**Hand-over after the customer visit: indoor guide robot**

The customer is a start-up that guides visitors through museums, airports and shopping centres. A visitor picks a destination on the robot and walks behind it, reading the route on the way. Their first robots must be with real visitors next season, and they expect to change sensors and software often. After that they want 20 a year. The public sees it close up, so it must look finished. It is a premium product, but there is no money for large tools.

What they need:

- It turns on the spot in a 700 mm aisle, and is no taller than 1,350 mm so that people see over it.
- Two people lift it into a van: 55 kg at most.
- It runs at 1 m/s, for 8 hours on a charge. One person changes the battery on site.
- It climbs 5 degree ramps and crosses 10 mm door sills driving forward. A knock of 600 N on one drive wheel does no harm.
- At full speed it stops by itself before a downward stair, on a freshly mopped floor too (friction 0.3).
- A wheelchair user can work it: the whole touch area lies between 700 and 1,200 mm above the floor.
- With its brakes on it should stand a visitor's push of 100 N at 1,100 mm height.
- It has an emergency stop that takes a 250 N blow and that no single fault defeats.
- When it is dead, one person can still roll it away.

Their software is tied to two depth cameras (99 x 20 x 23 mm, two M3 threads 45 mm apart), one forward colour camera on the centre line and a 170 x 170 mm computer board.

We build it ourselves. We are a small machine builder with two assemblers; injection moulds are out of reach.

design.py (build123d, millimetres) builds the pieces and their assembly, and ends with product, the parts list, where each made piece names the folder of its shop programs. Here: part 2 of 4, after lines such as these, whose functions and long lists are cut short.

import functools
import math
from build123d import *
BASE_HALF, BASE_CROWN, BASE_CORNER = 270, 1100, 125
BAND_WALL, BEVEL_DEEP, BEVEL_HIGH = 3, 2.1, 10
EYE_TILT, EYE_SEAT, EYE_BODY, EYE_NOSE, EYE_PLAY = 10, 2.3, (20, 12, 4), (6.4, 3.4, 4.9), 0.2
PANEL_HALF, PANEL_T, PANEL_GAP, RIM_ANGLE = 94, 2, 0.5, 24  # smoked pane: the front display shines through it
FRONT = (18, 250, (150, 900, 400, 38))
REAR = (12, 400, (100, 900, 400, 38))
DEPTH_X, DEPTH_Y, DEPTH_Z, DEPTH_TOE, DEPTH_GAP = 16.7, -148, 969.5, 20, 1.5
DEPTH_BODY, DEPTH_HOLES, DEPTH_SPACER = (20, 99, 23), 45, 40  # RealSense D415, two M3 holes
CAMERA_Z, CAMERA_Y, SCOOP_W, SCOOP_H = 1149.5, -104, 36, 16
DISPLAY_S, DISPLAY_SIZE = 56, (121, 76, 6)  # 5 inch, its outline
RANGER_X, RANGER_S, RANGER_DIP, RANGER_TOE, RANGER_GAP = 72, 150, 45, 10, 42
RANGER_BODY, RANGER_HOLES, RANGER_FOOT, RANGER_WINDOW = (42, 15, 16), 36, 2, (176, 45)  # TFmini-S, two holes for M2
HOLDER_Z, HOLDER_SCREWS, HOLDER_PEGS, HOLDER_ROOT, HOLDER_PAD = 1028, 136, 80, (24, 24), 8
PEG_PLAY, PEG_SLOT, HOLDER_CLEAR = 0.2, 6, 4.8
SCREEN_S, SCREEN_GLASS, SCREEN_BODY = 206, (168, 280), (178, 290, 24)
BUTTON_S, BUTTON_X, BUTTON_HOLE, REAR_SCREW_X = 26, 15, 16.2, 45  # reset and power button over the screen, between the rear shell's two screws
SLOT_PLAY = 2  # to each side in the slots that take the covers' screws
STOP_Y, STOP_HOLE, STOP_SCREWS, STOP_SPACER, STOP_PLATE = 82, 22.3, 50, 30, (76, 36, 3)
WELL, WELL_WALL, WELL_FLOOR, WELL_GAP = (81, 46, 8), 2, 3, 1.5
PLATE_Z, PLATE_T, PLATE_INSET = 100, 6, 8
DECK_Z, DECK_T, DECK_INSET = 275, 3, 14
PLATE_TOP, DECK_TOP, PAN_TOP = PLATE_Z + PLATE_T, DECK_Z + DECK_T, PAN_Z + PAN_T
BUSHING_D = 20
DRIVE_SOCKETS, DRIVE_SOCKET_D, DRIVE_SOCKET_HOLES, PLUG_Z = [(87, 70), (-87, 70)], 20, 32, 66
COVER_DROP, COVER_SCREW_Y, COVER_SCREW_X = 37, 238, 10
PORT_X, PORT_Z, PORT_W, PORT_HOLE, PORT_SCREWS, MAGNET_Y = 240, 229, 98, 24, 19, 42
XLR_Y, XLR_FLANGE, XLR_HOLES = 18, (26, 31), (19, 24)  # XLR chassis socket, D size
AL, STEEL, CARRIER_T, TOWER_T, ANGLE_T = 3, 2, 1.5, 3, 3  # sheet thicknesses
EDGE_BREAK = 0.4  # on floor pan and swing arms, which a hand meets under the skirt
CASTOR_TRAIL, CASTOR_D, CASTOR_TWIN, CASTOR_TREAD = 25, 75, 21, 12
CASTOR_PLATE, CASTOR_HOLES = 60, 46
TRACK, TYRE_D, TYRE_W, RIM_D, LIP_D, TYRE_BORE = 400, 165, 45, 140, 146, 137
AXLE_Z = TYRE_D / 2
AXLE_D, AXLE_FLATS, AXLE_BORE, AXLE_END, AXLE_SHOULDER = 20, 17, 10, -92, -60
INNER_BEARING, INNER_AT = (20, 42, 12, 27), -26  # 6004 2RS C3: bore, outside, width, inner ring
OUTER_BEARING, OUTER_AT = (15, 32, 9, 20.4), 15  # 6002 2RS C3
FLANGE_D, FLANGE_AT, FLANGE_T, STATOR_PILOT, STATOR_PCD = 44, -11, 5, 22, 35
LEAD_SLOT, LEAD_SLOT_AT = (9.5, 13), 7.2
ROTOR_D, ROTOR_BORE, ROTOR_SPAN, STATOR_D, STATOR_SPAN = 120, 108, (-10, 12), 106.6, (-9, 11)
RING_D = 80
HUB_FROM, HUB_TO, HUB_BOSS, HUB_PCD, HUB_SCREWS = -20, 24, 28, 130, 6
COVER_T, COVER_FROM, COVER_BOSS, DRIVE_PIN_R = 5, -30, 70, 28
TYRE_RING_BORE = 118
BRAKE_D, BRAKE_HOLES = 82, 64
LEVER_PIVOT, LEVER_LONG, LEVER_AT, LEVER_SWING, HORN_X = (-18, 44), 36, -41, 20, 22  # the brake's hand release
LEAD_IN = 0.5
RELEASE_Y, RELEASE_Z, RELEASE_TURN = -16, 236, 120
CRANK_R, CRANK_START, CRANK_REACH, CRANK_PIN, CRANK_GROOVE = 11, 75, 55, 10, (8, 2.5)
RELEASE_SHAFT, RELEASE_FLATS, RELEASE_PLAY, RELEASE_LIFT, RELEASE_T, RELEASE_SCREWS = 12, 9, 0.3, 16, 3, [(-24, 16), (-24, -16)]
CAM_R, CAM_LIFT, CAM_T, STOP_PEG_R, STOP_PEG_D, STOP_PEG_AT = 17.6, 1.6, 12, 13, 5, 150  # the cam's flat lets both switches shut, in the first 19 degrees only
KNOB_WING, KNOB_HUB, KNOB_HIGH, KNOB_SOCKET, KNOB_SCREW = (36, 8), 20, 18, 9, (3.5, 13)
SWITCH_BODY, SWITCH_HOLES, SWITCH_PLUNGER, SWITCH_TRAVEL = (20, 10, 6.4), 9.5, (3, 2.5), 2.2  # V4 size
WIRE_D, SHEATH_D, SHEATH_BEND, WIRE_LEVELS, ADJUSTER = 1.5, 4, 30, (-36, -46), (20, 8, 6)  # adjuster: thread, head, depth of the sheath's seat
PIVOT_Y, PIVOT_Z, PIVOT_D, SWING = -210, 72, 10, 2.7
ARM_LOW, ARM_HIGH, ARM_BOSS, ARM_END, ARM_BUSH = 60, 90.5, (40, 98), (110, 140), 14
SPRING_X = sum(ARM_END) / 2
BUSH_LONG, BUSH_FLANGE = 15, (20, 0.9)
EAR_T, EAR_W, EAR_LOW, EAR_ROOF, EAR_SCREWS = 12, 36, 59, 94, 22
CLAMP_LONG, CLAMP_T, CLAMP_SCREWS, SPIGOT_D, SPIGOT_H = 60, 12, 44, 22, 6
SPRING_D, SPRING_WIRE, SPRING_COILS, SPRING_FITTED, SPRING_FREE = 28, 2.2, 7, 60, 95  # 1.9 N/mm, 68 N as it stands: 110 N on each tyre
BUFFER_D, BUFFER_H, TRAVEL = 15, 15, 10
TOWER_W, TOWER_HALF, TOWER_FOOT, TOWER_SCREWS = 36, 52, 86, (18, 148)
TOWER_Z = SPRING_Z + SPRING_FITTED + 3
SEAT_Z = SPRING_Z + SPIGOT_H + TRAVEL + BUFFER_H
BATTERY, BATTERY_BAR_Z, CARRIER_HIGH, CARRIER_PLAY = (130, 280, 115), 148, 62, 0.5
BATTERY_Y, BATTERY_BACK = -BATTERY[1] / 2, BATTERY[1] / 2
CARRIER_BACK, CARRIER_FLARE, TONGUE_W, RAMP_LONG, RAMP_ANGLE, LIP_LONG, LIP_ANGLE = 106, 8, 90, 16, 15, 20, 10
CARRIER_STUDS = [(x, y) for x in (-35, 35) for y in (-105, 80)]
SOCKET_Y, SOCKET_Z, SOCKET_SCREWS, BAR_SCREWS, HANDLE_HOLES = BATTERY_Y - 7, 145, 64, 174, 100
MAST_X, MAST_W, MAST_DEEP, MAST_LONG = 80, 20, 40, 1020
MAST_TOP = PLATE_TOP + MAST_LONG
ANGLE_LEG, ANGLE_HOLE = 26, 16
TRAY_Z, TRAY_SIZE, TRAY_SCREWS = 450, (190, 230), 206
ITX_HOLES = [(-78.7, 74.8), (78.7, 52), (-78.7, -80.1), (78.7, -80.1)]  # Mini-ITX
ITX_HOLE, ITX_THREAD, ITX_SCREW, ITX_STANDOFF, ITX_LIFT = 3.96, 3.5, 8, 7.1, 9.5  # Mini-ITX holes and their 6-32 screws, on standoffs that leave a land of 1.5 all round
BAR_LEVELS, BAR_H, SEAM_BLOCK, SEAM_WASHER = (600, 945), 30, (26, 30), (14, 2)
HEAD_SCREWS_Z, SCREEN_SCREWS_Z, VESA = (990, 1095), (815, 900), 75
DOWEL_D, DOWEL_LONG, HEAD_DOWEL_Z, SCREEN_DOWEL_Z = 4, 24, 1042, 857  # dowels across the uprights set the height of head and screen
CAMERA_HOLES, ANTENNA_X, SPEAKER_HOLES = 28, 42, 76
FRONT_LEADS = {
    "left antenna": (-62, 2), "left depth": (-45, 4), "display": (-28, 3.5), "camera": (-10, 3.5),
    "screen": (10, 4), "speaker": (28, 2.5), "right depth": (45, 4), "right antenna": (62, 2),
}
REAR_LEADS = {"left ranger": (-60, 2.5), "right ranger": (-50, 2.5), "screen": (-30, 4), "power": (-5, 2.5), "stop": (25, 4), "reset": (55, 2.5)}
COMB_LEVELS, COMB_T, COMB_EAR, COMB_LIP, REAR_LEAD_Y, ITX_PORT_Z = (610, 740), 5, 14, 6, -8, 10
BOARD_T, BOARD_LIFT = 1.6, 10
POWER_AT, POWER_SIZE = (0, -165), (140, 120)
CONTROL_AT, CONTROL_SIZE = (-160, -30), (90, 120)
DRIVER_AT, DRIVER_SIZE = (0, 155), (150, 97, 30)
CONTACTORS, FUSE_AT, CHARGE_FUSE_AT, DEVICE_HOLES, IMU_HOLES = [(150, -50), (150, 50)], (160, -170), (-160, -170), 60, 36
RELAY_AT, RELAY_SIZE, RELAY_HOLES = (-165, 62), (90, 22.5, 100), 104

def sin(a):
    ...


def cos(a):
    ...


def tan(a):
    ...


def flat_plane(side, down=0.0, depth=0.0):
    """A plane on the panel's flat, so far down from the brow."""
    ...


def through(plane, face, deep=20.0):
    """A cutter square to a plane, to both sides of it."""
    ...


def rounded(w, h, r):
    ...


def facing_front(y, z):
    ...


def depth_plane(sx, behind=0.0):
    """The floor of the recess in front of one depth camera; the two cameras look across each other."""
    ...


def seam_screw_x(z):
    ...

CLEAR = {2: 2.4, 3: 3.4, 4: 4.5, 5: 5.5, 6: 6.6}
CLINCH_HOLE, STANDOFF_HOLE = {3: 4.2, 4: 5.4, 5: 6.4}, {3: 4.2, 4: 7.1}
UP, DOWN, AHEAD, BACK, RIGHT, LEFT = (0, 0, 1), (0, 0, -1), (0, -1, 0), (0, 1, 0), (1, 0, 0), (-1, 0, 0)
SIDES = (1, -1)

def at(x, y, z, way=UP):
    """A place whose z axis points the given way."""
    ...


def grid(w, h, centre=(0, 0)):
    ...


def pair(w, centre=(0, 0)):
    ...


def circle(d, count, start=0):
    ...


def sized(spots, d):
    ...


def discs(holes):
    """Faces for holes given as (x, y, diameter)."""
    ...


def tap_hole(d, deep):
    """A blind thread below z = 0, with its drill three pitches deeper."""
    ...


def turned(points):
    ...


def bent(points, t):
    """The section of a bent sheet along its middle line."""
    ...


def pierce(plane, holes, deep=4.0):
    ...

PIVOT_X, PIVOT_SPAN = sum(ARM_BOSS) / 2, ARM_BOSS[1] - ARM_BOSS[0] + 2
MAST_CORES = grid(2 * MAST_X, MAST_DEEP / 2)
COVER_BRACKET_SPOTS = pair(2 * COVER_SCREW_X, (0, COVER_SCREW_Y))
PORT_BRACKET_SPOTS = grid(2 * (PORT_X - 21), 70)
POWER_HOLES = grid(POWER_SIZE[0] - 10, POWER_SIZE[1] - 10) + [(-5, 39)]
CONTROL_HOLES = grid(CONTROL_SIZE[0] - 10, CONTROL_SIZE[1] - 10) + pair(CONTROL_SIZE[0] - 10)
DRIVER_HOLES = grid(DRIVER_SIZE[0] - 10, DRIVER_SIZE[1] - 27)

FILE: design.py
def make_battery_carrier():
    """A tray on the base plate. A ramp that dips into the plate and two flared ears gather the pack; the socket's wall has a lip that holds its nose down."""
    t, x, front, back = CARRIER_T, BATTERY[0] / 2 + CARRIER_PLAY + CARRIER_T / 2, BATTERY_Y + 6, CARRIER_BACK
    socket_z, bar_z, ear_y = SOCKET_Z - PLATE_TOP, BATTERY_BAR_Z - PLATE_TOP, BATTERY_BACK - t / 2
    lip = [(y, t + BATTERY[2] + CARRIER_PLAY + t / 2 + (y - BATTERY_Y) * tan(LIP_ANGLE)) for y in (SOCKET_Y + t / 2, BATTERY_Y + LIP_LONG)]
    ramp = [(back, t / 2), (back + 4, t / 2), (back + 4 + RAMP_LONG, t / 2 - RAMP_LONG * tan(RAMP_ANGLE))]
    ear = [(x, back), (x, back + 4), (x + CARRIER_FLARE, ear_y), (BAR_SCREWS / 2 + 8, ear_y)]
    with BuildPart() as carrier:
        extrude(Plane.XZ.offset(-back) * bent([(-x, CARRIER_HIGH), (-x, t / 2), (x, t / 2), (x, CARRIER_HIGH)], t), back - front, dir=AHEAD)
        for section in ([(front, t / 2), (SOCKET_Y + t / 2, t / 2), *lip], ramp):
            extrude(Plane.YZ * bent(section, t), TONGUE_W / 2, both=True)
        for sx in SIDES:
            extrude(Plane.XY.offset(bar_z) * bent([(sx * u, v) for u, v in ear], t), 13, both=True)
        add(pierce(Plane.XY, sized(CARRIER_STUDS, 4)), mode=Mode.SUBTRACT)
        add(pierce(facing_front(SOCKET_Y, socket_z), sized(pair(SOCKET_SCREWS), CLINCH_HOLE[4])), mode=Mode.SUBTRACT)
        add(through(facing_front(SOCKET_Y, socket_z), rounded(45, 19, 3), 4), mode=Mode.SUBTRACT)
        add(pierce(facing_front(BATTERY_BACK, bar_z), sized(pair(BAR_SCREWS), CLINCH_HOLE[4])), mode=Mode.SUBTRACT)
    return carrier.part


def make_battery_bar():
    with BuildPart() as bar:
        with BuildSketch():
            RectangleRounded(BAR_SCREWS + 16, 26, 5)
            add(discs(sized(pair(BAR_SCREWS), CLEAR[4]) + sized(pair(HANDLE_HOLES), CLEAR[5])), mode=Mode.SUBTRACT)
        extrude(amount=AL)
    return bar.part


def make_cover_bracket():
    """It hangs under the base plate or the deck, and takes a screw of the service cover."""
    y = BASE_HALF - BAND_WALL - 8 + STEEL / 2
    with BuildPart() as bracket:
        extrude(Plane.YZ * bent([(COVER_SCREW_Y - 9, -STEEL / 2), (y, -STEEL / 2), (y, -COVER_DROP - 9)], STEEL), COVER_SCREW_X + 9, both=True)
        add(pierce(Plane.XY, sized(COVER_BRACKET_SPOTS, CLEAR[4])) + pierce(facing_front(y, -COVER_DROP), [(0, 0, STANDOFF_HOLE[4])]), mode=Mode.SUBTRACT)
    return bracket.part


XLR_SCREWS = [(way * XLR_HOLES[0] / 2, -way * XLR_HOLES[1] / 2) for way in SIDES]
CHARGE_HOLES = [(XLR_Y, 0, PORT_HOLE)] + [
    (RELEASE_Y + y, RELEASE_Z - PORT_Z + z, d) for y, z, d in [(0, 0, RELEASE_SHAFT + RELEASE_PLAY), *sized(RELEASE_SCREWS, STANDOFF_HOLE[4])]
]
CHARGE_TAPS = [(XLR_Y + y, z) for y, z in XLR_SCREWS]


def hatch_bracket(holes):
    """It hangs under the deck behind a side hatch; the holes are counted from the port's middle."""
    x, z = PORT_X - STEEL / 2, PORT_Z - DECK_Z
    with BuildPart() as bracket:
        extrude(Plane.XZ * bent([(PORT_X - 28, -STEEL / 2), (x, -STEEL / 2), (x, z - 22)], STEEL), PORT_W / 2, both=True)
        add(pierce(Plane.XY, sized(PORT_BRACKET_SPOTS[:2], CLEAR[4])), mode=Mode.SUBTRACT)
        add(pierce(Plane.YZ.offset(x), [(y, z + up, d) for y, up, d in holes]), mode=Mode.SUBTRACT)
    return bracket.part


def make_port_bracket():
    return hatch_bracket([(0, 0, PORT_HOLE), *sized(pair(2 * PORT_SCREWS), CLINCH_HOLE[3])])


def make_charge_bracket():
    return hatch_bracket(CHARGE_HOLES + sized(CHARGE_TAPS, 3))


# ================================================================ Brake release: z points outward, the cables leave toward -x
HOUSING_BACK = -RELEASE_LIFT - RELEASE_T
CAM_FACE = HOUSING_BACK - RELEASE_PLAY
SHAFT_END = RELEASE_PLAY + KNOB_SOCKET
FLANGE_X = -CRANK_REACH - RELEASE_T  # inner face of the adjusters' flange
CRANK_AT = (-CRANK_R * cos(CRANK_START), CRANK_R * sin(CRANK_START))
SWITCH_Y = CAM_LIFT - CAM_R - SWITCH_PLUNGER[1]  # top of the switches' cases
SWITCH_SCREWS = pair(SWITCH_HOLES, (0, SWITCH_Y - 7))


def plain_release_housing():
    """A plate on two standoffs: the crank's rear bearing, with an arc for its stop peg and a flange for the adjusters."""
    t, left, half, short = RELEASE_T, RELEASE_SCREWS[0][0] - 8, 12, math.degrees(RELEASE_PLAY / STOP_PEG_R)
    middle, bottom, top = HOUSING_BACK + t / 2, SWITCH_Y - SWITCH_BODY[1] - 3, RELEASE_SCREWS[0][1] + 8
    with BuildPart() as housing:
        with BuildSketch(Plane.XY.offset(HOUSING_BACK)) as outline:
            Polygon((left - 12, -half), (left, -top), (-12, bottom), (19, bottom), (19, top), (left, top), (left - 12, half), align=None)
            fillet(outline.vertices().filter_by_position(Axis.X, left - 1, 20), 4)
            add(discs([(0, 0, RELEASE_SHAFT + RELEASE_PLAY), *sized(RELEASE_SCREWS, CLEAR[4])]), mode=Mode.SUBTRACT)
            arc = Edge.make_circle(STOP_PEG_R, start_angle=STOP_PEG_AT - RELEASE_TURN + short, end_angle=STOP_PEG_AT - short)
            SlotArc(arc, STOP_PEG_D + 2 * RELEASE_PLAY, mode=Mode.SUBTRACT)
        extrude(amount=t)
        extrude(Plane.XZ * bent([(left - 12, middle), (FLANGE_X - t / 2, middle), (FLANGE_X - t / 2, WIRE_LEVELS[-1] - 9)], t), half, both=True)
    return housing.part


def make_release_housing():
    with BuildPart() as housing:
        add(plain_release_housing())
        add(pierce(Plane.XY.offset(HOUSING_BACK), sized(SWITCH_SCREWS, 2)), mode=Mode.SUBTRACT)
        add(pierce(Plane.YZ.offset(FLANGE_X), [(0, z, 5) for z in WIRE_LEVELS]), mode=Mode.SUBTRACT)
    return housing.part


def two_flats(grow=0.0):
    with BuildSketch() as section:
        Circle(RELEASE_SHAFT / 2 + grow)
        Rectangle(2 * RELEASE_SHAFT, RELEASE_FLATS + 2 * grow, mode=Mode.INTERSECT)
    return section.sketch.face()


def make_release_crank():
    """Shaft, switch cam, stop peg and crank pin in one; each wire's loop lies in a groove of the pin."""
    back, (root, wide), end = CAM_FACE - CAM_T, CRANK_GROOVE, WIRE_LEVELS[-1] - 4
    grooves = [corner for z in WIRE_LEVELS for corner in ((CRANK_PIN, z + wide / 2), (root, z + wide / 2), (root, z - wide / 2), (CRANK_PIN, z - wide / 2))]
    with BuildPart() as crank:
        with BuildSketch(Plane.XY.offset(back)):
            Circle(CAM_R)
            with Locations((0, -CAM_R)):
                Rectangle(2 * CAM_R, 2 * CAM_LIFT, mode=Mode.SUBTRACT)
        extrude(amount=CAM_T)
        with Locations((0, 0, CAM_FACE)):
            Cylinder(RELEASE_SHAFT / 2, -CAM_FACE, align=ON_FLOOR)
            with PolarLocations(STOP_PEG_R, 1, STOP_PEG_AT):
                Cylinder(STOP_PEG_D / 2, RELEASE_T + 1, align=ON_FLOOR)
        extrude(two_flats(), SHAFT_END, dir=UP)
        chamfer(crank.faces().sort_by(Axis.Z)[-1].edges(), LEAD_IN)
        with Locations(CRANK_AT):
            add(turned([(0, back), (CRANK_PIN, back), *grooves, (CRANK_PIN, end, LEAD_IN), (0, end)]))
        with Locations((0, 0, SHAFT_END)):
            Hole(2.6 / 2, KNOB_SCREW[1])
    return crank.part


KNOB_FLOOR = SHAFT_END + 3


def make_release_knob():
    with BuildPart() as knob:
        with BuildSketch(Plane.XY.offset(RELEASE_PLAY)):
            Circle(KNOB_HUB / 2)
            SlotOverall(*KNOB_WING)
        extrude(amount=KNOB_HIGH - RELEASE_PLAY)
        chamfer(knob.faces().sort_by(Axis.Z)[-1].edges(), 1)
        extrude(two_flats(0.1), SHAFT_END, dir=UP, mode=Mode.SUBTRACT)
        with Locations((0, 0, KNOB_HIGH)):
            CounterBoreHole(4 / 2, 8 / 2, KNOB_HIGH - KNOB_FLOOR)
    return knob.part


# ================================================================ Hub motor
INNER_TO, OUTER_TO, FLANGE_TO = INNER_AT + INNER_BEARING[2], OUTER_AT + OUTER_BEARING[2], FLANGE_AT + FLANGE_T
SLIDE = 0.04  # clearance of what slides in
HOUSED, TIGHT, PUSHED = 0.015, 0.012, 0.02  # bearing seats: N7 in the aluminium, k5 under the inner bearing, f6 under the outer one
END_PLAY = 0.3  # behind the outer bearing, so that closing the hub squeezes neither
AXLE_BORE_TO = LEAD_SLOT_AT + 3
AXLE_PROFILE = [
    (AXLE_BORE, AXLE_END, 0.8), (AXLE_D - SLIDE, AXLE_END, 1), (AXLE_D - SLIDE, INNER_AT - 1),  # shank
    (AXLE_D + TIGHT, INNER_AT), (AXLE_D + TIGHT, INNER_TO), (26, INNER_TO, 0.3), (26, FLANGE_AT),  # inner bearing and its shoulder
    (FLANGE_D, FLANGE_AT, LEAD_IN), (FLANGE_D, FLANGE_TO, LEAD_IN), (STATOR_PILOT - SLIDE, FLANGE_TO), (STATOR_PILOT - SLIDE, 0, LEAD_IN),  # stator
    (AXLE_D, 0), (AXLE_D, OUTER_AT - END_PLAY, 0.3), (OUTER_BEARING[0] - PUSHED, OUTER_AT - END_PLAY), (OUTER_BEARING[0] - PUSHED, OUTER_TO, LEAD_IN),  # outer bearing
    (0, OUTER_TO), (0, AXLE_BORE_TO + AXLE_BORE / 2 / tan(70)), (AXLE_BORE, AXLE_BORE_TO),  # cable bore
]
HUB_PROFILE = [
    (ROTOR_D, HUB_FROM, LEAD_IN), (RIM_D, HUB_FROM, 1), (RIM_D, TYRE_W / 2, 1),  # rim: the tyre goes on and off from outside
    (TYRE_RING_BORE - 0.3, TYRE_W / 2), (TYRE_RING_BORE - 0.3, HUB_TO, 0.4),  # pilot of the tyre ring
    (58, HUB_TO), (50, HUB_BOSS), (0, HUB_BOSS), (0, OUTER_TO + 1), (26, OUTER_TO + 1), (26, OUTER_TO),  # boss
    (OUTER_BEARING[1] - HOUSED, OUTER_TO), (OUTER_BEARING[1] - HOUSED, OUTER_AT, LEAD_IN),  # bearing
    (RING_D, OUTER_AT), (RING_D, OUTER_AT - 1), (112, OUTER_AT - 1), (112, ROTOR_SPAN[1]), (ROTOR_D, ROTOR_SPAN[1]),  # encoder ring and rotor
]
COVER_PROFILE = [
    (36, COVER_FROM, LEAD_IN), (COVER_BOSS, COVER_FROM, LEAD_IN), (COVER_BOSS, HUB_FROM - COVER_T),  # brake side
    (LIP_D, HUB_FROM - COVER_T, LEAD_IN), (LIP_D, -TYRE_W / 2), (RIM_D - 1, -TYRE_W / 2),  # lip: the tyre's shoulder
    (RIM_D - 1, HUB_FROM, 0.3), (ROTOR_D - SLIDE, HUB_FROM), (ROTOR_D - SLIDE, HUB_FROM + 3, LEAD_IN),  # spigot
    (COVER_BOSS, HUB_FROM + 3), (COVER_BOSS, INNER_TO, LEAD_IN),
    (INNER_BEARING[1] - HOUSED, INNER_TO, LEAD_IN), (INNER_BEARING[1] - HOUSED, INNER_AT), (36, INNER_AT),  # bearing
]
STATOR_SCREWS, HUB_SCREW_SPOTS, DRIVE_PINS = circle(STATOR_PCD, 4, 45), circle(HUB_PCD, HUB_SCREWS), pair(2 * DRIVE_PIN_R)
RING_SCREWS = circle(HUB_PCD, HUB_SCREWS, 180 / HUB_SCREWS)
JACK_HOLES = circle(HUB_PCD, 2, 90)  # two hub screws turned into these push the hub off against its magnets
HUB_THREAD, PIN_D, PIN_PROUD, PIN_HOLE = 12, 5, 6, 11  # the drive pins lie in blind holes of the cover and the brake disc


def make_axle():
    with BuildPart() as axle:
        add(turned(AXLE_PROFILE))
        with Locations(*[(0, sy * (AXLE_FLATS / 2 + 2), AXLE_END) for sy in SIDES]):
            Box(AXLE_D, 4, AXLE_SHOULDER - AXLE_END, align=(Align.CENTER, Align.CENTER, Align.MIN), mode=Mode.SUBTRACT)
        extrude(Plane.XZ * Pos(0, LEAD_SLOT_AT) * rounded(*LEAD_SLOT, LEAD_SLOT[0] / 2), AXLE_D, dir=BACK, mode=Mode.SUBTRACT)
        add(pierce(Plane.XY.offset(FLANGE_AT + FLANGE_T / 2), sized(STATOR_SCREWS, 4)), mode=Mode.SUBTRACT)
    return axle.part


def make_hub():
    with BuildPart() as hub:
        add(turned(HUB_PROFILE))
        with Locations(*[at(x, y, HUB_FROM, DOWN) for x, y in HUB_SCREW_SPOTS], *[at(x, y, TYRE_W / 2) for x, y in RING_SCREWS]):
            add(tap_hole(4, HUB_THREAD), mode=Mode.SUBTRACT)
    return hub.part


def make_tyre_ring():
    """The tyre's outer lip; it comes off with the motor shut."""
    with BuildPart() as ring:
        with BuildSketch():
            Circle(LIP_D / 2)
            add(discs([(0, 0, TYRE_RING_BORE), *sized(RING_SCREWS, CLEAR[4])]), mode=Mode.SUBTRACT)
        extrude(amount=AL)
    return ring.part


def make_hub_cover():
    with BuildPart() as cover:
        add(turned(COVER_PROFILE))
        add(pierce(Plane.XY.offset(HUB_FROM - COVER_T / 2), sized(HUB_SCREW_SPOTS, CLEAR[4]) + sized(JACK_HOLES, 4)), mode=Mode.SUBTRACT)
        with Locations(*[at(x, y, COVER_FROM, DOWN) for x, y in DRIVE_PINS]):
            Hole(PIN_D / 2, PIN_HOLE)
    return cover.part


# ================================================================ Suspension
ARM_OUTLINE = [
    (ARM_BOSS[0], PIVOT_Y - 15), (ARM_BOSS[1], PIVOT_Y - 15), (ARM_BOSS[1], PIVOT_Y + 60), (ARM_END[1], -48), (ARM_END[1], 40), (ARM_END[0], 40),
    (ARM_END[0], -44), (ARM_BOSS[0], PIVOT_Y + 24),
]
AXLE_SLOT, CLAMP_THREAD = AXLE_D + 0.05, 15


def swing_arm():
    with BuildPart() as arm:
        with BuildSketch(Plane.XY.offset(ARM_LOW)) as outline:
            Polygon(*ARM_OUTLINE, align=None)
            for corners, radius in (((2, 6), 9), ((0, 1, 3, 4, 5, 7), 3)):
                fillet([outline.vertices().sort_by_distance((*ARM_OUTLINE[k], 0))[0] for k in corners], radius)
        extrude(amount=ARM_HIGH - ARM_LOW)
        chamfer(arm.edges().filter_by(Plane.XY), EDGE_BREAK)
        with Locations((SPRING_X, 0, AXLE_Z - AXLE_FLATS / 2)):
            Box(40, AXLE_SLOT, AXLE_D, align=(Align.CENTER, Align.CENTER, Align.MIN), mode=Mode.SUBTRACT)
        with Locations(*[(SPRING_X, sy * CLAMP_SCREWS / 2, ARM_HIGH) for sy in SIDES]):
            add(tap_hole(6, CLAMP_THREAD), mode=Mode.SUBTRACT)
        with Locations(at(ARM_BOSS[0], PIVOT_Y, PIVOT_Z, LEFT), at(ARM_BOSS[1], PIVOT_Y, PIVOT_Z, RIGHT)):
            CounterSinkHole(ARM_BUSH / 2, ARM_BUSH / 2 + LEAD_IN, PIVOT_SPAN / 2, 90)
        add(pierce(Plane.YZ.offset(SPRING_X), sized(pair(BRAKE_HOLES, (0, AXLE_Z)), CLEAR[4]), 16), mode=Mode.SUBTRACT)
    return arm.part


def make_right_arm():
    return swing_arm()


def make_left_arm():
    with BuildPart() as arm:
        add(mirror(swing_arm(), Plane.YZ, mode=Mode.PRIVATE))
    return arm.part


PIVOT_THREAD = 13


def make_pivot_block():
    """A clevis under the base plate; the pin's axis is x."""
    with BuildPart() as block:
        with BuildSketch(Plane.XY.offset(EAR_LOW - PIVOT_Z)):
            RectangleRounded(PIVOT_SPAN + 2 * EAR_T, EAR_W, 3)
        extrude(amount=PLATE_Z - EAR_LOW)
        with Locations((0, 0, EAR_ROOF - PIVOT_Z)):
            Box(PIVOT_SPAN, EAR_W + 2, 50, align=(Align.CENTER, Align.CENTER, Align.MAX), mode=Mode.SUBTRACT)
        with Locations(*[at(sx * (PIVOT_SPAN / 2 + EAR_T), 0, 0, (sx, 0, 0)) for sx in SIDES]):
            CounterSinkHole(PIVOT_D / 2, PIVOT_D / 2 + LEAD_IN, EAR_T + 1, 90)
        with Locations(*[(x, y, PLATE_Z - PIVOT_Z) for x, y in grid(PIVOT_SPAN + EAR_T, EAR_SCREWS)]):
            add(tap_hole(6, PIVOT_THREAD), mode=Mode.SUBTRACT)
    return block.part


def make_axle_clamp():
    with BuildPart() as clamp:
        with BuildSketch():
            RectangleRounded(ARM_END[1] - ARM_END[0], CLAMP_LONG, 3)
            add(discs([(0, sy * CLAMP_SCREWS / 2, CLEAR[6]) for sy in SIDES]), mode=Mode.SUBTRACT)
        extrude(amount=CLAMP_T)
        with BuildSketch(Plane.XY.offset(CLAMP_T)):
            Circle(SPIGOT_D / 2)
        extrude(amount=SPIGOT_H)
        chamfer(clamp.edges().sort_by(Axis.Z)[-1], 1)
    return clamp.part


CLIP_AT, CLIP_GROOVE = PIVOT_SPAN + 2 * EAR_T + 0.2, (8, 1.05)  # DIN 6799 8
PIN_PROFILE = [
    (0, -3), (14, -3, LEAD_IN), (14, 0), (PIVOT_D - SLIDE, 0), (PIVOT_D - SLIDE, CLIP_AT), (CLIP_GROOVE[0], CLIP_AT), (CLIP_GROOVE[0], CLIP_AT + CLIP_GROOVE[1]),
    (PIVOT_D - SLIDE, CLIP_AT + CLIP_GROOVE[1]), (PIVOT_D - SLIDE, CLIP_AT + 4, 1), (0, CLIP_AT + 4),
]
BUSH_D, BUSH_BORE = ARM_BUSH + 0.09, PIVOT_D + 0.1  # pressing closes the bore by 0.09; the clevis shuts the flanges in
BUSH_PROFILE = [
    (BUSH_BORE, -BUSH_FLANGE[1], 0.3), (BUSH_FLANGE[0], -BUSH_FLANGE[1]), (BUSH_FLANGE[0], 0), (BUSH_D, 0), (BUSH_D, BUSH_LONG, LEAD_IN),
    (BUSH_BORE, BUSH_LONG),
]
SEAT_LONG = TOWER_Z - SEAT_Z
SEAT_PROFILE = [
    (CLEAR[4], 0), (BUFFER_D, 0, LEAD_IN), (BUFFER_D, SEAT_LONG - 16), (SPIGOT_D, SEAT_LONG - 12), (SPIGOT_D, SEAT_LONG - 3),
    (SPRING_D + 3, SEAT_LONG - 3), (SPRING_D + 3, SEAT_LONG, LEAD_IN), (CLEAR[4], SEAT_LONG),
]


def make_pivot_pin():
    return turned(PIN_PROFILE)


def make_pivot_bush():
    return turned(BUSH_PROFILE)


def make_spring_seat():
    return turned(SEAT_PROFILE)


def make_spring():
    return turned([(SPRING_D - 2 * SPRING_WIRE, 0), (SPRING_D, 0), (SPRING_D, SPRING_FITTED), (SPRING_D - 2 * SPRING_WIRE, SPRING_FITTED)])


def make_spring_tower():
    t, high = TOWER_T, TOWER_Z - PLATE_TOP
    half = [(TOWER_HALF + t / 2, high + t / 2), (TOWER_HALF + t / 2, t / 2), (TOWER_FOOT, t / 2)]
    with BuildPart() as tower:
        extrude(Plane.YZ * bent([(-y, z) for y, z in half[::-1]] + half, t), TOWER_W / 2, both=True)
        add(pierce(Plane.XY, sized(grid(*TOWER_SCREWS), CLEAR[5])) + pierce(Plane.XY.offset(high), [(0, 0, CLEAR[4])]), mode=Mode.SUBTRACT)
    return tower.part


# ================================================================ Mast and head
MAST_THREAD, MAST_CORE, SLOT_LIP = 14, 4.2, 1.8


def mast_outline():
    """20 x 40 profile with six slots 6, anticlockwise."""
    slot = [(-3.1, 0), (-3.1, SLOT_LIP), (-5.5, SLOT_LIP), (-5.5, 3.4), (-2.8, 6.1), (2.8, 6.1), (5.5, 3.4), (5.5, SLOT_LIP), (3.1, SLOT_LIP), (3.1, 0)]
    points = []
    for turn, (half, out) in enumerate([(MAST_W / 2, MAST_DEEP / 2), (MAST_DEEP / 2, MAST_W / 2)] * 2):
        side = [(-half + 1, 0), *[(centre + u, v) for centre in ((0,) if half < out else (-10, 10)) for u, v in slot], (half - 1, 0)]
        points += [tuple(Vector(u, v - out).rotate(Axis.Z, 90 * turn))[:2] for u, v in side]
    return points


MAST_VOID = [(-8, -2.6), (-5.4, -2.6), (-2.4, -5.6), (2.4, -5.6), (5.4, -2.6), (8, -2.6), (8, 2.6), (5.4, 2.6), (2.4, 5.6), (-2.4, 5.6), (-5.4, 2.6), (-8, 2.6)]


def make_upright():
    cores = [(0, sy * MAST_DEEP / 4) for sy in SIDES]
    with BuildPart() as upright:
        with BuildSketch():
            Polygon(*mast_outline(), align=None)
            Polygon(*MAST_VOID, align=None, mode=Mode.SUBTRACT)
            add(discs(sized(cores, MAST_CORE)), mode=Mode.SUBTRACT)
        extrude(amount=MAST_LONG)
        with Locations(*[at(x, y, z, way) for x, y in cores for z, way in ((0, DOWN), (MAST_LONG, UP))]):
            Hole(5 / 2, MAST_THREAD)
        add(pierce(Plane.YZ, [(0, z - PLATE_TOP, DOWEL_D) for z in (HEAD_DOWEL_Z, SCREEN_DOWEL_Z)], MAST_W), mode=Mode.SUBTRACT)
    return upright.part


def dowel_notch(z):
    """The cutter for a notch in both flanks of a bracket, which slides over the dowels."""
    wide = DOWEL_D + 0.2
    return through(Plane.YZ, Pos(MAST_DEEP / 4, z) * rounded(MAST_DEEP / 2 + wide, wide, wide / 2), FLANK_X + AL)


def make_mast_angle():
    with BuildPart() as angle:
        extrude(Plane.YZ * bent([(ANGLE_LEG, ANGLE_T / 2), (ANGLE_T / 2, ANGLE_T / 2), (ANGLE_T / 2, ANGLE_LEG)], ANGLE_T), MAST_W / 2, both=True)
        add(pierce(Plane.XY, [(0, ANGLE_HOLE, CLEAR[5])]) + pierce(Plane.XZ, [(0, ANGLE_HOLE, CLEAR[5])]), mode=Mode.SUBTRACT)
    return angle.part


def make_computer_tray():
    with BuildPart() as tray:
        with BuildSketch():
            RectangleRounded(*TRAY_SIZE, 6)
            RectangleRounded(100, 130, 15, mode=Mode.SUBTRACT)
            add(discs(sized(grid(2 * MAST_X, TRAY_SCREWS), CLEAR[5]) + sized(ITX_HOLES, ITX_STANDOFF)), mode=Mode.SUBTRACT)
        extrude(amount=AL)
    return tray.part

def cross_bar(z, nuts=()):
    """An angle behind the uprights, from seam block to seam block; the wide holes at its ends take up the formed wall's scatter."""
    x = seam_screw_x(z)
    with BuildPart() as bar:
        extrude(Plane.YZ * bent([(AL / 2, BAR_H / 2 - 3), (AL / 2, -BAR_H / 2 - 2), (18, -BAR_H / 2 - 2)], AL), x + 8, both=True)
        add(pierce(Plane.XZ, sized(pair(2 * MAST_X), CLEAR[5]) + sized(pair(2 * x), 4 + 2 * SLOT_PLAY) + sized(nuts, CLINCH_HOLE[4])), mode=Mode.SUBTRACT)
    return bar.part


def make_lower_cross_bar():
    return cross_bar(BAR_LEVELS[0], pair(SPEAKER_HOLES))


def make_upper_cross_bar():
    return cross_bar(BAR_LEVELS[1])


STOP_BACK = WELL_FLOOR + STOP_PLATE[2]
SHELF_Z = MAST_TOP + AL + STOP_SPACER + STOP_BACK
STOP_HOLES = [(0, 0, STOP_HOLE), *sized(pair(STOP_SCREWS), CLEAR[4])]


def make_mast_cap():
    """It ties the uprights, and its forked tail carries the stop button."""
    with BuildPart() as cap:
        with BuildSketch() as outline:
            Rectangle(2 * MAST_X + MAST_W - 1, MAST_DEEP)
            Polygon((-MAST_X, MAST_DEEP / 2), (MAST_X, MAST_DEEP / 2), (STOP_SCREWS / 2 + 9, STOP_Y + 9), (-STOP_SCREWS / 2 - 9, STOP_Y + 9), align=None)
            fillet(outline.vertices(), 4)
            with Locations((0, STOP_Y + 10)):
                SlotCenterToCenter(20, STOP_HOLE + 4, rotation=90, mode=Mode.SUBTRACT)
            holes = sized(MAST_CORES, CLEAR[5]) + sized(pair(2 * ANTENNA_X), CLEAR[6]) + sized(pair(STOP_SCREWS, (0, STOP_Y)), CLEAR[4])
            add(discs(holes), mode=Mode.SUBTRACT)
        extrude(amount=AL)
    return cap.part


FRONT_LEAD_Y = -MAST_DEEP / 2 - ITX_LIFT - ITX_PORT_Z


def make_cable_comb():
    """It spans the uprights; each lead is pressed through a neck into a hole of its own."""
    front, back = FRONT_LEAD_Y - COMB_LIP, REAR_LEAD_Y + COMB_LIP
    with BuildPart() as comb:
        with BuildSketch():
            with Locations((0, (front + back) / 2)):
                RectangleRounded(2 * MAST_X - MAST_W - 4, back - front, 2)
            for leads, y, edge in ((FRONT_LEADS, FRONT_LEAD_Y, front), (REAR_LEADS, REAR_LEAD_Y, back)):
                for x, d in leads.values():
                    add(discs([(x, y, d + 0.2)]), mode=Mode.SUBTRACT)
                    with Locations((x, edge)):
                        Rectangle(0.8 * d, 2 * COMB_LIP, mode=Mode.SUBTRACT)
        extrude(amount=COMB_T / 2, both=True)
        with BuildSketch(facing_front(-MAST_DEEP / 2, 0)):
            RectangleRounded(2 * MAST_X + MAST_W, COMB_EAR, 3)
            add(discs(sized(pair(2 * MAST_X), CLEAR[5])), mode=Mode.SUBTRACT)
        extrude(amount=AL)
    return comb.part


DEPTH_BACK = PANEL_T + DEPTH_GAP + DEPTH_BODY[2]
WING_FROM = 13
SENSOR_Y = depth_plane(1, DEPTH_BACK).origin.Y + (depth_plane(1, DEPTH_BACK).origin.X - WING_FROM) * tan(DEPTH_TOE)
HEAD_Y = SENSOR_Y + AL + DEPTH_SPACER
SENSOR_SCREWS_Z = (DEPTH_Z - 12, DEPTH_Z + 22)
FLANK_X = MAST_X + MAST_W / 2 + AL / 2
DISPLAY_LEAD_Z = flat_plane(FRONT, DISPLAY_S, PANEL_T + DISPLAY_SIZE[2]).origin.Z


def make_sensor_bracket():
    half = [(WING_FROM + AL / 2 * tan(DEPTH_TOE / 2), SENSOR_Y + AL / 2), tuple(depth_plane(1, DEPTH_BACK + AL / 2).from_local_coords((11, 0, 0)))[:2]]
    with BuildPart() as bracket:
        extrude(Plane.XY.offset(DEPTH_Z) * bent([(-x, y) for x, y in half[::-1]] + half, AL), 34, both=True)
        add(pierce(facing_front(SENSOR_Y, 0), [(0, z, CLEAR[4]) for z in SENSOR_SCREWS_Z]), mode=Mode.SUBTRACT)
        for sx in SIDES:
            add(pierce(depth_plane(sx, DEPTH_BACK), [(0, sy * DEPTH_HOLES / 2, CLEAR[3]) for sy in SIDES]), mode=Mode.SUBTRACT)
    return bracket.part


def make_head_carrier():
    low, high, y = HEAD_SCREWS_Z[0] - 15, HEAD_SCREWS_Z[1] + 15, HEAD_Y + AL / 2
    with BuildPart() as carrier:
        extrude(Plane.XY.offset(low) * bent([(-FLANK_X, 5), (-FLANK_X, y), (FLANK_X, y), (FLANK_X, 5)], AL), high - low, dir=UP)
        with BuildSketch(facing_front(HEAD_Y + AL, 0)):
            with Locations((0, (SENSOR_SCREWS_Z[0] - 12 + CAMERA_Z + 19) / 2)):
                RectangleRounded(44, CAMERA_Z + 19 - SENSOR_SCREWS_Z[0] + 12, 5)
        extrude(amount=AL)
        face = facing_front(y, 0)
        add(
            pierce(
                face,
                [(0, z, CLEAR[4]) for z in SENSOR_SCREWS_Z] + sized(grid(CAMERA_HOLES, CAMERA_HOLES, (0, CAMERA_Z)), CLEAR[2]) + [(0, CAMERA_Z, 16)],
            ),
            mode=Mode.SUBTRACT,
        )
        with BuildSketch(facing_front(y, HOLDER_Z)):
            with Locations(*pair(HOLDER_SCREWS)):
                Circle(HOLDER_CLEAR / 2)
            with Locations((HOLDER_PEGS / 2, 0)):
                Circle((DOWEL_D + PEG_PLAY) / 2)
            with Locations((-HOLDER_PEGS / 2, 0)):
                SlotOverall(PEG_SLOT, DOWEL_D + PEG_PLAY)
        extrude(amount=AL, both=True, mode=Mode.SUBTRACT)
        add(through(facing_front(y, DISPLAY_LEAD_Z - 12), rounded(110, 56, 12), 4), mode=Mode.SUBTRACT)
        add(pierce(Plane.YZ, [(-MAST_DEEP / 4, z, CLEAR[5]) for z in HEAD_SCREWS_Z], FLANK_X + AL) + [dowel_notch(HEAD_DOWEL_Z)], mode=Mode.SUBTRACT)
    return carrier.part


def ranger_plane(sx, behind=0.0):
    """The seat of a range finder, or a plane so far behind it; z points along the beam."""
    beam = Vector(sx * cos(RANGER_DIP) * sin(RANGER_TOE), -cos(RANGER_DIP) * cos(RANGER_TOE), -sin(RANGER_DIP))
    on_pane = flat_plane(FRONT, RANGER_S).origin + Vector(sx * RANGER_X, 0, 0)
    return Plane(on_pane - beam * (RANGER_GAP + RANGER_BODY[2] + behind), x_dir=(cos(RANGER_TOE), sx * sin(RANGER_TOE), 0), z_dir=beam)


def make_range_finder_holder():
    """A bridge on the head carrier, placed by two pegs; each of its arms ends in a pad that aims one range finder."""
    foot, pad = facing_front(HEAD_Y, HOLDER_Z), rounded(RANGER_BODY[0] + 2, RANGER_BODY[1], 3)
    with BuildPart() as holder:
        extrude(foot * rounded(HOLDER_SCREWS + HOLDER_ROOT[0] + 2, HOLDER_ROOT[1] + 2, 4), AL, dir=AHEAD)
        extrude([foot * peg for peg in discs(sized(pair(HOLDER_PEGS), DOWEL_D))], AL, dir=BACK)
        for sx in SIDES:
            root = foot.offset(AL) * Pos(sx * HOLDER_SCREWS / 2, 0) * rounded(*HOLDER_ROOT, 3)
            loft([root, ranger_plane(sx, HOLDER_PAD) * pad, ranger_plane(sx) * pad], ruled=True)
            with Locations(ranger_plane(sx)), Locations(*pair(RANGER_HOLES)):
                Hole(3 / 2, 5.5)
        with Locations(*[at(x, HEAD_Y, HOLDER_Z, BACK) for x, _ in pair(HOLDER_SCREWS)]):
            Hole(5 / 2, 10)
    return holder.part


SCREEN_PROUD = 8
SCREEN_BACK, SCREEN_LEAD_S = SCREEN_PROUD + SCREEN_BODY[2], SCREEN_S + 96
TURN_ROUND = Rot(0, 0, 180)


def make_screen_bracket():
    """Built facing the front like the rear shell, and turned round with it."""
    top, bottom, depth = BUTTON_S - 14, SCREEN_LEAD_S + 45, SCREEN_BACK + AL / 2
    face = flat_plane(REAR, 0, depth)
    section = Plane(face.origin - face.y_dir * top, x_dir=RIGHT, z_dir=-face.y_dir)
    corner = lambda down, deep: tuple(flat_plane(REAR, down, deep).origin)[1:]
    low, high = SCREEN_SCREWS_Z[0] - 15, SCREEN_SCREWS_Z[1] + 15
    with BuildPart() as bracket:
        extrude(section * bent([(-FLANK_X, -220), (-FLANK_X, 0), (FLANK_X, 0), (FLANK_X, -220)], AL), bottom - top, dir=section.z_dir)
        with BuildSketch(Plane.YZ) as flank:
            Polygon(corner(top, 0), corner(bottom, 0), corner(bottom, depth + 22), (-45, low), (5, low), (5, high), (-45, high), corner(top, depth + 22), align=None)
            fillet([v for v in flank.vertices() if v.X > -50], 6)
        extrude(amount=FLANK_X + AL, both=True, mode=Mode.INTERSECT)
        holes = sized(grid(VESA, VESA, (0, -SCREEN_S)), CLEAR[4]) + sized(pair(2 * REAR_SCREW_X, (0, -BUTTON_S)), CLEAR[4])
        add(pierce(face, holes), mode=Mode.SUBTRACT)
        add(through(flat_plane(REAR, top, depth), rounded(2 * BUTTON_X + 30, 56, 12), 4), mode=Mode.SUBTRACT)  # the buttons lift out with the shell
        add(through(flat_plane(REAR, SCREEN_LEAD_S, depth), rounded(110, 60, 12), 4), mode=Mode.SUBTRACT)
        add(pierce(Plane.YZ, [(-MAST_DEEP / 4, z, CLEAR[5]) for z in SCREEN_SCREWS_Z], FLANK_X + AL) + [dowel_notch(SCREEN_DOWEL_Z)], mode=Mode.SUBTRACT)
    return bracket.part


def make_stop_plate():
    with BuildPart() as plate:
        with BuildSketch():
            RectangleRounded(*STOP_PLATE[:2], 8)
            add(discs(STOP_HOLES), mode=Mode.SUBTRACT)
        extrude(amount=STOP_PLATE[2])
    return plate.part


def bare_board(size, holes):
    with BuildPart() as board:
        with BuildSketch():
            RectangleRounded(*size, 3)
            add(discs(sized(holes, 3.2)), mode=Mode.SUBTRACT)
        extrude(amount=BOARD_T)
    return board.part


def make_power_board():
    return bare_board(POWER_SIZE, POWER_HOLES)


def make_controller_board():
    return bare_board(CONTROL_SIZE, CONTROL_HOLES)


# ================================================================ Standard parts
CAP_HEAD = {2: (3.8, 2, 1.5), 3: (5.5, 3, 2.5), 4: (7, 4, 3), 5: (8.5, 5, 4), 6: (10, 6, 5)}  # ISO 4762: across, high, key
BUTTON_HEAD = {ITX_THREAD: (6.6, 1.9, 2), 4: (7.6, 2.2, 2.5), 5: (9.5, 2.75, 3)}  # ISO 7380, and 6-32 UNC
ON_FLOOR = (Align.CENTER, Align.CENTER, Align.MIN)
UNDER = (Align.CENTER, Align.CENTER, Align.MAX)


@functools.cache
def make_screw(d, long, button=False):
    across, high, key = (BUTTON_HEAD if button else CAP_HEAD)[d]
    head = [(across, 0.15 * high), (0.85 * across, 0.5 * high), (0.45 * across, high)] if button else [(across, high, 0.1 * d)]
    with BuildPart() as screw:
        add(turned([(0, -long), (d, -long, 0.12 * d), (d, 0), (across, 0), *head, (0, high)]))
        with BuildSketch(Plane.XY.offset(high)):
            RegularPolygon(key / 2, 6, major_radius=False)
        extrude(amount=-0.55 * high, mode=Mode.SUBTRACT)
    return screw.part


def make_tapping_screw(d, long):
    across, high = 6.6, 2.9
    with BuildPart() as screw:
        add(turned([(0, -long), (0.2 * d, -long), (d, 0.8 * d - long), (d, 0), (across, 0), (across, 0.6 * high), (0.7 * across, high), (0, high)]))
        with Locations((0, 0, high)):
            for turn in (0, 90):
                Box(3.6, 0.7, high, rotation=(0, 0, turn), mode=Mode.SUBTRACT)
    return screw.part


@functools.cache
def make_hexagon(d, flats, high, deep=None):
    """A nut, or a spacer with a thread in each end."""
    with BuildPart() as nut:
        with BuildSketch():
            RegularPolygon(flats / 2, 6, major_radius=False)
        extrude(amount=high)
        with Locations(at(0, 0, 0, DOWN), at(0, 0, high)):
            Hole(d / 2, deep or high)
    return nut.part


@functools.cache
def make_ring(bore, outside, low, high, edge=0.0):
    corners = [(bore, low), (outside, low), (outside, high), (bore, high)]
    return turned([(*corner, edge) for corner in corners] if edge else corners)


@functools.cache
def make_clinch_nut(d):
    across, high = {3: (6.3, 1.5), 4: (7.9, 2), 5: (8.7, 2)}[d]
    return turned([(d, -0.9), (CLINCH_HOLE[d], -0.9), (CLINCH_HOLE[d], 0), (across, 0), (across, high), (d, high)])


@functools.cache
def make_rod(d, long, edge):
    return turned([(0, 0), (d, 0, edge), (d, long, edge), (0, long)])


def make_stud():
    return turned([(0, 0), (4, 0), (4, 12, 0.48), (0, 12)])


def make_clip():
    with BuildPart() as clip:
        with BuildSketch():
            Circle(8)
            Circle(CLIP_GROOVE[0] / 2, mode=Mode.SUBTRACT)
            with Locations((5, 0)):
                Rectangle(10, 6.6, mode=Mode.SUBTRACT)
        extrude(amount=1)
    return clip.part


def make_inner_race(bearing):
    return make_ring(bearing[0], bearing[3], 0, bearing[2], 0.5)


def make_outer_race(bearing):
    return make_ring(bearing[3] + 0.1, bearing[1], 0, bearing[2], 0.5)


def make_slot_nut():
    half = [(2.9, -0.5), (2.9, -SLOT_LIP), (5, -SLOT_LIP), (5, -3.4), (3.4, -5)]
    with BuildPart() as nut:
        with BuildSketch(Plane.XZ):
            Polygon(*[(-x, z) for x, z in half], *half[::-1], align=None)
        extrude(amount=8, both=True)
        Hole(5 / 2, 6)
        with Locations((0, 5.5, -4.6)):
            Sphere(1.5)  # sprung ball: it presses on the slot's floor, and the nut stays where it is put
    return nut.part


def make_bushing():
    return turned([(BUSHING_D - 4, -7), (BUSHING_D, -7, 0.6), (BUSHING_D, 0), (BUSHING_D + 4, 0), (BUSHING_D + 4, 1.5, 0.5), (BUSHING_D - 4, 1.5, 0.6)])


def make_axle_bushing():
    return turned([(AXLE_BORE - 1.6, -1.5, 0.5), (AXLE_BORE + 4, -1.5, 0.5), (AXLE_BORE + 4, 0), (AXLE_BORE, 0), (AXLE_BORE, 6, 0.3), (AXLE_BORE - 1.6, 6)])


def make_slot_grommet():
    wide, long = LEAD_SLOT
    with BuildPart() as grommet:
        with BuildSketch():
            SlotOverall(long, wide, rotation=90)
            SlotOverall(long - 1.8, wide - 1.8, rotation=90, mode=Mode.SUBTRACT)
        extrude(amount=5)
    return grommet.part


def make_buffer():
    return turned([(4, 0), (BUFFER_D, 0), (BUFFER_D, BUFFER_H, 0.3), (0, BUFFER_H), (0, 6.5), (4, 6.5)])


# ================================================================ Bought units
CASTOR_DROP = PLATE_Z - CASTOR_D / 2


def make_castor_plate():
    with BuildPart() as plate:
        with BuildSketch():
            RectangleRounded(CASTOR_PLATE, CASTOR_PLATE, 6)
            add(discs(sized(grid(CASTOR_HOLES, CASTOR_HOLES), CLEAR[5])), mode=Mode.SUBTRACT)
        extrude(amount=-2.5)
        Cylinder(21, 9, align=UNDER)
        Cylinder(6, 20, align=UNDER)
    return plate.part


def make_castor_body():
    with BuildPart() as body:
        with BuildSketch(Plane.YZ):
            with Locations((-CASTOR_TRAIL, -CASTOR_DROP)):
                Circle(27)
            Polygon((-19, -15), (-CASTOR_TRAIL - 24, -CASTOR_DROP + 10), (-CASTOR_TRAIL + 25, -CASTOR_DROP - 8), (19, -15), align=None)
        extrude(amount=(CASTOR_TWIN - CASTOR_TREAD) / 2 - 0.5, both=True)
        with Locations((0, 0, -9.05)):
            Cylinder(22, 13, align=UNDER)
            Hole(12.1 / 2, 11)
        with Locations(at(0, -CASTOR_TRAIL, -CASTOR_DROP, RIGHT)):
            Hole(8.1 / 2)
    return body.part


def make_castor_wheels():
    with BuildPart() as wheels:
        with BuildSketch(Plane.XZ) as section:
            with Locations(*[(CASTOR_D / 4, sz * CASTOR_TWIN / 2) for sz in SIDES]):
                Rectangle(CASTOR_D / 2, CASTOR_TREAD)
            fillet(section.vertices().group_by(Axis.X)[-1], 5)
            with Locations(*[(19, sz * (CASTOR_TWIN + CASTOR_TREAD) / 2) for sz in SIDES]):
                Rectangle(20, 4, mode=Mode.SUBTRACT)
            Rectangle(4, CASTOR_TWIN, align=(Align.MIN, Align.CENTER))
        revolve(axis=Axis.Z)
    return wheels.part


def make_tyre():
    with BuildPart() as tyre:
        with BuildSketch(Plane.XZ) as section:
            with Locations(((TYRE_D + TYRE_BORE) / 4, 0)):
                Rectangle((TYRE_D - TYRE_BORE) / 2, TYRE_W)
            fillet(section.vertices().group_by(Axis.X)[-1], 8)
            chamfer(section.vertices().group_by(Axis.X)[0], LEAD_IN)
        revolve(axis=Axis.Z)
    return tyre.part


STATOR_WEB, LEAD_R, LEAD_Z = FLANGE_TO + 5, 28, LEAD_SLOT_AT + 1


def make_stator():
    low, high = STATOR_SPAN
    with BuildPart() as stator:
        add(
            turned(
                [
                    (STATOR_PILOT, FLANGE_TO, LEAD_IN), (84, FLANGE_TO), (84, low), (STATOR_D, low), (STATOR_D, high), (84, high), (84, STATOR_WEB),
                    (STATOR_PILOT, STATOR_WEB),
                ]
            )
        )
        with PolarLocations(STATOR_D / 2, 27):
            Box(12, 2.2, 30, mode=Mode.SUBTRACT)
        with Locations((-5, LEAD_R + 2.5, STATOR_WEB)):
            Box(10, 5, 12.5, align=ON_FLOOR)  # terminals of the three phases
        with Locations(*STATOR_SCREWS):
            Hole(CLEAR[4] / 2)
    return stator.part


def make_encoder_head():
    with BuildPart() as head:
        with Locations((6.5, LEAD_R + 5.5, STATOR_WEB)):
            Box(12, 11, 12, align=ON_FLOOR)
    return head.part


BRAKE_FACE = COVER_FROM - 2


def make_brake_coil():
    with BuildPart() as coil:
        add(
            turned(
                [
                    (22, AXLE_SHOULDER), (BRAKE_D, AXLE_SHOULDER, 1), (BRAKE_D, BRAKE_FACE, 1), (68, BRAKE_FACE), (68, BRAKE_FACE - 4),
                    (76, BRAKE_FACE - 4), (76, BRAKE_FACE - 10), (22, BRAKE_FACE - 10),
                ]
            )
        )
        with Locations(*[at(x, y, AXLE_SHOULDER, DOWN) for x, y in pair(BRAKE_HOLES)]):
            Hole(4 / 2, 13)
        with Locations((0, BRAKE_D / 2, AXLE_SHOULDER + 12)):
            Box(12, 8, 10)  # plug
        with BuildSketch(Plane.XY.offset(LEVER_AT - 2)):
            with Locations((LEVER_PIVOT[0], LEVER_PIVOT[1] - 4)):
                SlotCenterToCenter(8, 12, rotation=90)  # bearing of the release cam
        extrude(amount=-10)
        with Locations((*LEVER_PIVOT, LEVER_AT - 2)):
            Hole(5.1 / 2, 8)
        with Locations((HORN_X, BRAKE_D / 2 - 8, LEVER_AT)):
            Box(4, LEVER_PIVOT[1] + LEVER_LONG + 13 - BRAKE_D / 2, 8, align=(Align.CENTER, Align.MIN, Align.CENTER))  # horn for the cable's sheath
        with Locations(at(HORN_X + 2, LEVER_PIVOT[1] + LEVER_LONG, LEVER_AT, RIGHT)):
            CounterBoreHole((WIRE_D + 0.7) / 2, (SHEATH_D + 0.2) / 2, 2, 5)
    return coil.part


def make_brake_lever():
    """Its cam, inside the brake, lifts the armature off the disc; the brake's springs turn it back."""
    x, y = LEVER_PIVOT
    with BuildPart() as lever:
        with BuildSketch(Plane.XY.offset(LEVER_AT)), Locations((x, y + LEVER_LONG / 2)):
            SlotCenterToCenter(LEVER_LONG, 9, rotation=90)
        extrude(amount=1.5, both=True)
        with Locations((x, y, LEVER_AT)):
            Cylinder(5 / 2, 9.9, align=UNDER)
    return lever.part


def make_release_switch():
    """It lies on its side, with the plunger toward +y and the terminals toward -y."""
    w, high, thick = SWITCH_BODY
    with BuildPart() as switch:
        with Locations((0, SWITCH_Y, 0)):
            Box(w, high, thick, align=(Align.CENTER, Align.MAX, Align.CENTER))
            with Locations((0, -high, 0)):
                Box(w - 4, 4, thick, align=(Align.CENTER, Align.MAX, Align.CENTER))  # terminals
        with Locations(at(0, SWITCH_Y, 0, BACK)):
            Hole(SWITCH_PLUNGER[0] / 2 + 0.05, 3 + SWITCH_TRAVEL)
        add(pierce(Plane.XY, sized(SWITCH_SCREWS, CLEAR[2])), mode=Mode.SUBTRACT)
    return switch.part


def make_switch_plunger():
    d, proud = SWITCH_PLUNGER
    with BuildPart() as plunger:
        with Locations(at(0, SWITCH_Y + proud - d / 2, 0, BACK)):
            Sphere(d / 2)
            Cylinder(d / 2, proud + 3 - d / 2, align=UNDER)
    return plunger.part


def make_cable_adjuster():
    """A hollow screw with a seat for the sheath; its tip is at z = 0."""
    thread, head, seat = ADJUSTER
    top, bore, cup = thread + head, WIRE_D + 0.7, SHEATH_D + 0.2
    return turned([(bore, 0, 0.3), (5, 0, 0.5), (5, thread), (head, thread), (head, top, 0.5), (cup, top, 0.3), (cup, top - seat), (bore, top - seat)])


DRIVE_SOCKET_TOP, PLUG_THREAD = 14, 10


def make_drive_socket():
    with BuildPart() as socket:
        add(flanged((DRIVE_SOCKET_D + 4, DRIVE_SOCKET_HOLES + 9, 3), [(0, sy * DRIVE_SOCKET_HOLES / 2) for sy in SIDES], 4))
        low = -PLATE_T - 2 - PLUG_THREAD
        add(turned([(0, low), (DRIVE_SOCKET_D, low, 0.6), (DRIVE_SOCKET_D, DRIVE_SOCKET_TOP, 1), (0, DRIVE_SOCKET_TOP)]))
    return socket.part


def make_drive_plug():
    # The key and the contacts are left out
    top, low = -PLATE_T - 2, PLUG_Z - PLATE_TOP
    return turned(
        [
            (0, low), (14, low, 1), (DRIVE_SOCKET_D, top - 18), (DRIVE_SOCKET_D + 6, top - 18, 1), (DRIVE_SOCKET_D + 6, top, 1), (DRIVE_SOCKET_D, top),
            (DRIVE_SOCKET_D, top - PLUG_THREAD), (0, top - PLUG_THREAD),
        ]
    )


def make_brake_disc():
    with BuildPart() as disc:
        add(turned([(24, BRAKE_FACE - 9.8), (74, BRAKE_FACE - 9.8), (74, BRAKE_FACE - 4.2), (66, BRAKE_FACE - 4.2), (66, COVER_FROM - 0.5), (24, COVER_FROM - 0.5)]))
        with Locations(*[(x, y, COVER_FROM) for x, y in DRIVE_PINS]):
            Hole((PIN_D + 0.3) / 2, PIN_PROUD + 1.5)
    return disc.part


def make_distance_sensor():
    """Its nose stands in a window of the skirt, the band or the base plate; two lenses are in the nose's face."""
    with BuildPart() as sensor:
        Box(*EYE_BODY, align=UNDER)
        with BuildSketch():
            RectangleRounded(*EYE_NOSE[:2], 1)
        extrude(amount=EYE_NOSE[2])
        with Locations(*[(x, 0, EYE_NOSE[2]) for x in (-1.7, 1.7)]):
            Hole(0.9, 0.4)
    return sensor.part


def make_range_finder():
    w, high, deep = RANGER_BODY
    with BuildPart() as ranger:
        add(flanged((w, high, RANGER_FOOT), pair(RANGER_HOLES), 2))
        extrude(rounded(RANGER_HOLES - 6, high, 5), deep, dir=UP)
        with Locations(*[(x, 0, deep) for x, _ in pair(13)]):
            Hole(11 / 2, 1)  # lenses
    return ranger.part


def make_battery():
    w, long, h = BATTERY
    z = PLATE_TOP + CARRIER_T
    with BuildPart() as battery:
        Box(w, long, h, align=(Align.CENTER, Align.MIN, Align.MIN))
        fillet(battery.edges().filter_by(Axis.Y), 6)
        with Locations((0, 0, SOCKET_Z - z)):
            Box(40.6, 16, 14.6, mode=Mode.SUBTRACT)
        with Locations(*[at(x, long, BATTERY_BAR_Z - z, BACK) for x, _ in pair(HANDLE_HOLES)]):
            Hole(5 / 2, HANDLE_THREAD)
    return battery.part


HANDLE_FOOT, HANDLE_THREAD = 8, 11


def make_battery_handle():
    half, high, bar = HANDLE_HOLES / 2 + 9, 40, 10
    with BuildPart() as handle:
        with BuildSketch(Plane.XZ) as bow:
            Rectangle(2 * half, high, align=(Align.CENTER, Align.MIN))
            Rectangle(HANDLE_HOLES - 16, high - bar, align=(Align.CENTER, Align.MIN), mode=Mode.SUBTRACT)
            fillet(bow.vertices().filter_by_position(Axis.Y, 1, high), 9)
        extrude(amount=9, both=True)
        with Locations(*[(x, 0, high) for x, _ in pair(HANDLE_HOLES)]):
            CounterBoreHole(CLEAR[5] / 2, 10 / 2, high - HANDLE_FOOT)
    return handle.part


def flanged(size, holes, d):
    """The foot of a unit, with its screw holes."""
    with BuildPart() as foot:
        with BuildSketch():
            RectangleRounded(size[0], size[1], 3)
            add(discs(sized(holes, CLEAR[d])), mode=Mode.SUBTRACT)
        extrude(amount=size[2])
    return foot.part


SOCKET_T = 4.5


def make_battery_socket():
    # Its nose floats 1.5 each way in the flange, so that the tray bears the pack; the float, the key and the contacts are left out
    with BuildPart() as socket:
        add(flanged((SOCKET_SCREWS + 14, 26, SOCKET_T), pair(SOCKET_SCREWS), 4))
        Box(44, 22, 17, align=ON_FLOOR)
        Box(40, 14, BATTERY_Y + 7 - SOCKET_Y, align=UNDER)
        chamfer(socket.faces().sort_by(Axis.Z)[0].edges(), 2.5)
    return socket.part


DRIVER_TOP = DRIVER_SIZE[2] + 8
DRIVER_PLUGS = {
    "plus": (8, -38), "minus": (-8, -38), "can": (8, -14), "safe": (-8, -14),
    **{
        f"{hand} {what}": (sx * x, y) for hand, sx in (("right", 1), ("left", -1))
        for what, x, y in (("motor", 45, -38), ("encoder", 48, -14), ("brake", 24, -14))
    },
}


def make_motor_driver():
    w, deep, h = DRIVER_SIZE
    with BuildPart() as driver:
        add(flanged((w, deep, 3), DRIVER_HOLES, 4))
        Box(w - 24, deep, h, align=ON_FLOOR)
        with Locations(*[(x, y, h) for x, y in DRIVER_PLUGS.values()]):
            Box(14, 12, DRIVER_TOP - h, align=ON_FLOOR)
        with Locations((0, 26, h)), GridLocations(10, 0, 11, 1):
            Box(5, 46, 10, mode=Mode.SUBTRACT)
    return driver.part


CONTACTOR_TOP, FUSE_TOP, TERMINALS = 62, 26, 26


def make_contactor():
    with BuildPart() as contactor:
        add(flanged((DEVICE_HOLES + 12, 28, 3), pair(DEVICE_HOLES), 4))
        Cylinder(23, CONTACTOR_TOP - 10, align=ON_FLOOR)
        with Locations(*pair(TERMINALS)):
            Cylinder(6, CONTACTOR_TOP, align=ON_FLOOR)
        with Locations((0, -23, 42)):
            Box(12, 10, 10)  # plug of the coil and the mirror contact
    return contactor.part


RELAY_TERMINALS = {name: 15 * (k - 2.5) for k, name in enumerate(("release", "guard", "board", "stop", "reset", "driver"))}


def make_safety_relay():
    w, deep, h = RELAY_SIZE
    with BuildPart() as relay:
        add(flanged((RELAY_HOLES + 12, deep, 3), pair(RELAY_HOLES), 4))
        Box(w, deep, h - 10, align=ON_FLOOR)
        with Locations(*[(x, 0) for x in RELAY_TERMINALS.values()]):
            Box(14, deep - 4, h, align=ON_FLOOR)
    return relay.part


def make_fuse():
    with BuildPart() as fuse:
        add(flanged((DEVICE_HOLES + 12, 24, 3), pair(DEVICE_HOLES), 4))
        Box(46, 24, FUSE_TOP - 6, align=ON_FLOOR)
        with Locations(*pair(TERMINALS)):
            Cylinder(6, FUSE_TOP, align=ON_FLOOR)
    return fuse.part


def make_inertial_unit():
    with BuildPart() as unit:
        add(flanged((IMU_HOLES + 9, 30, 3), pair(IMU_HOLES), 3))
        Box(26, 30, 14, align=ON_FLOOR)
    return unit.part
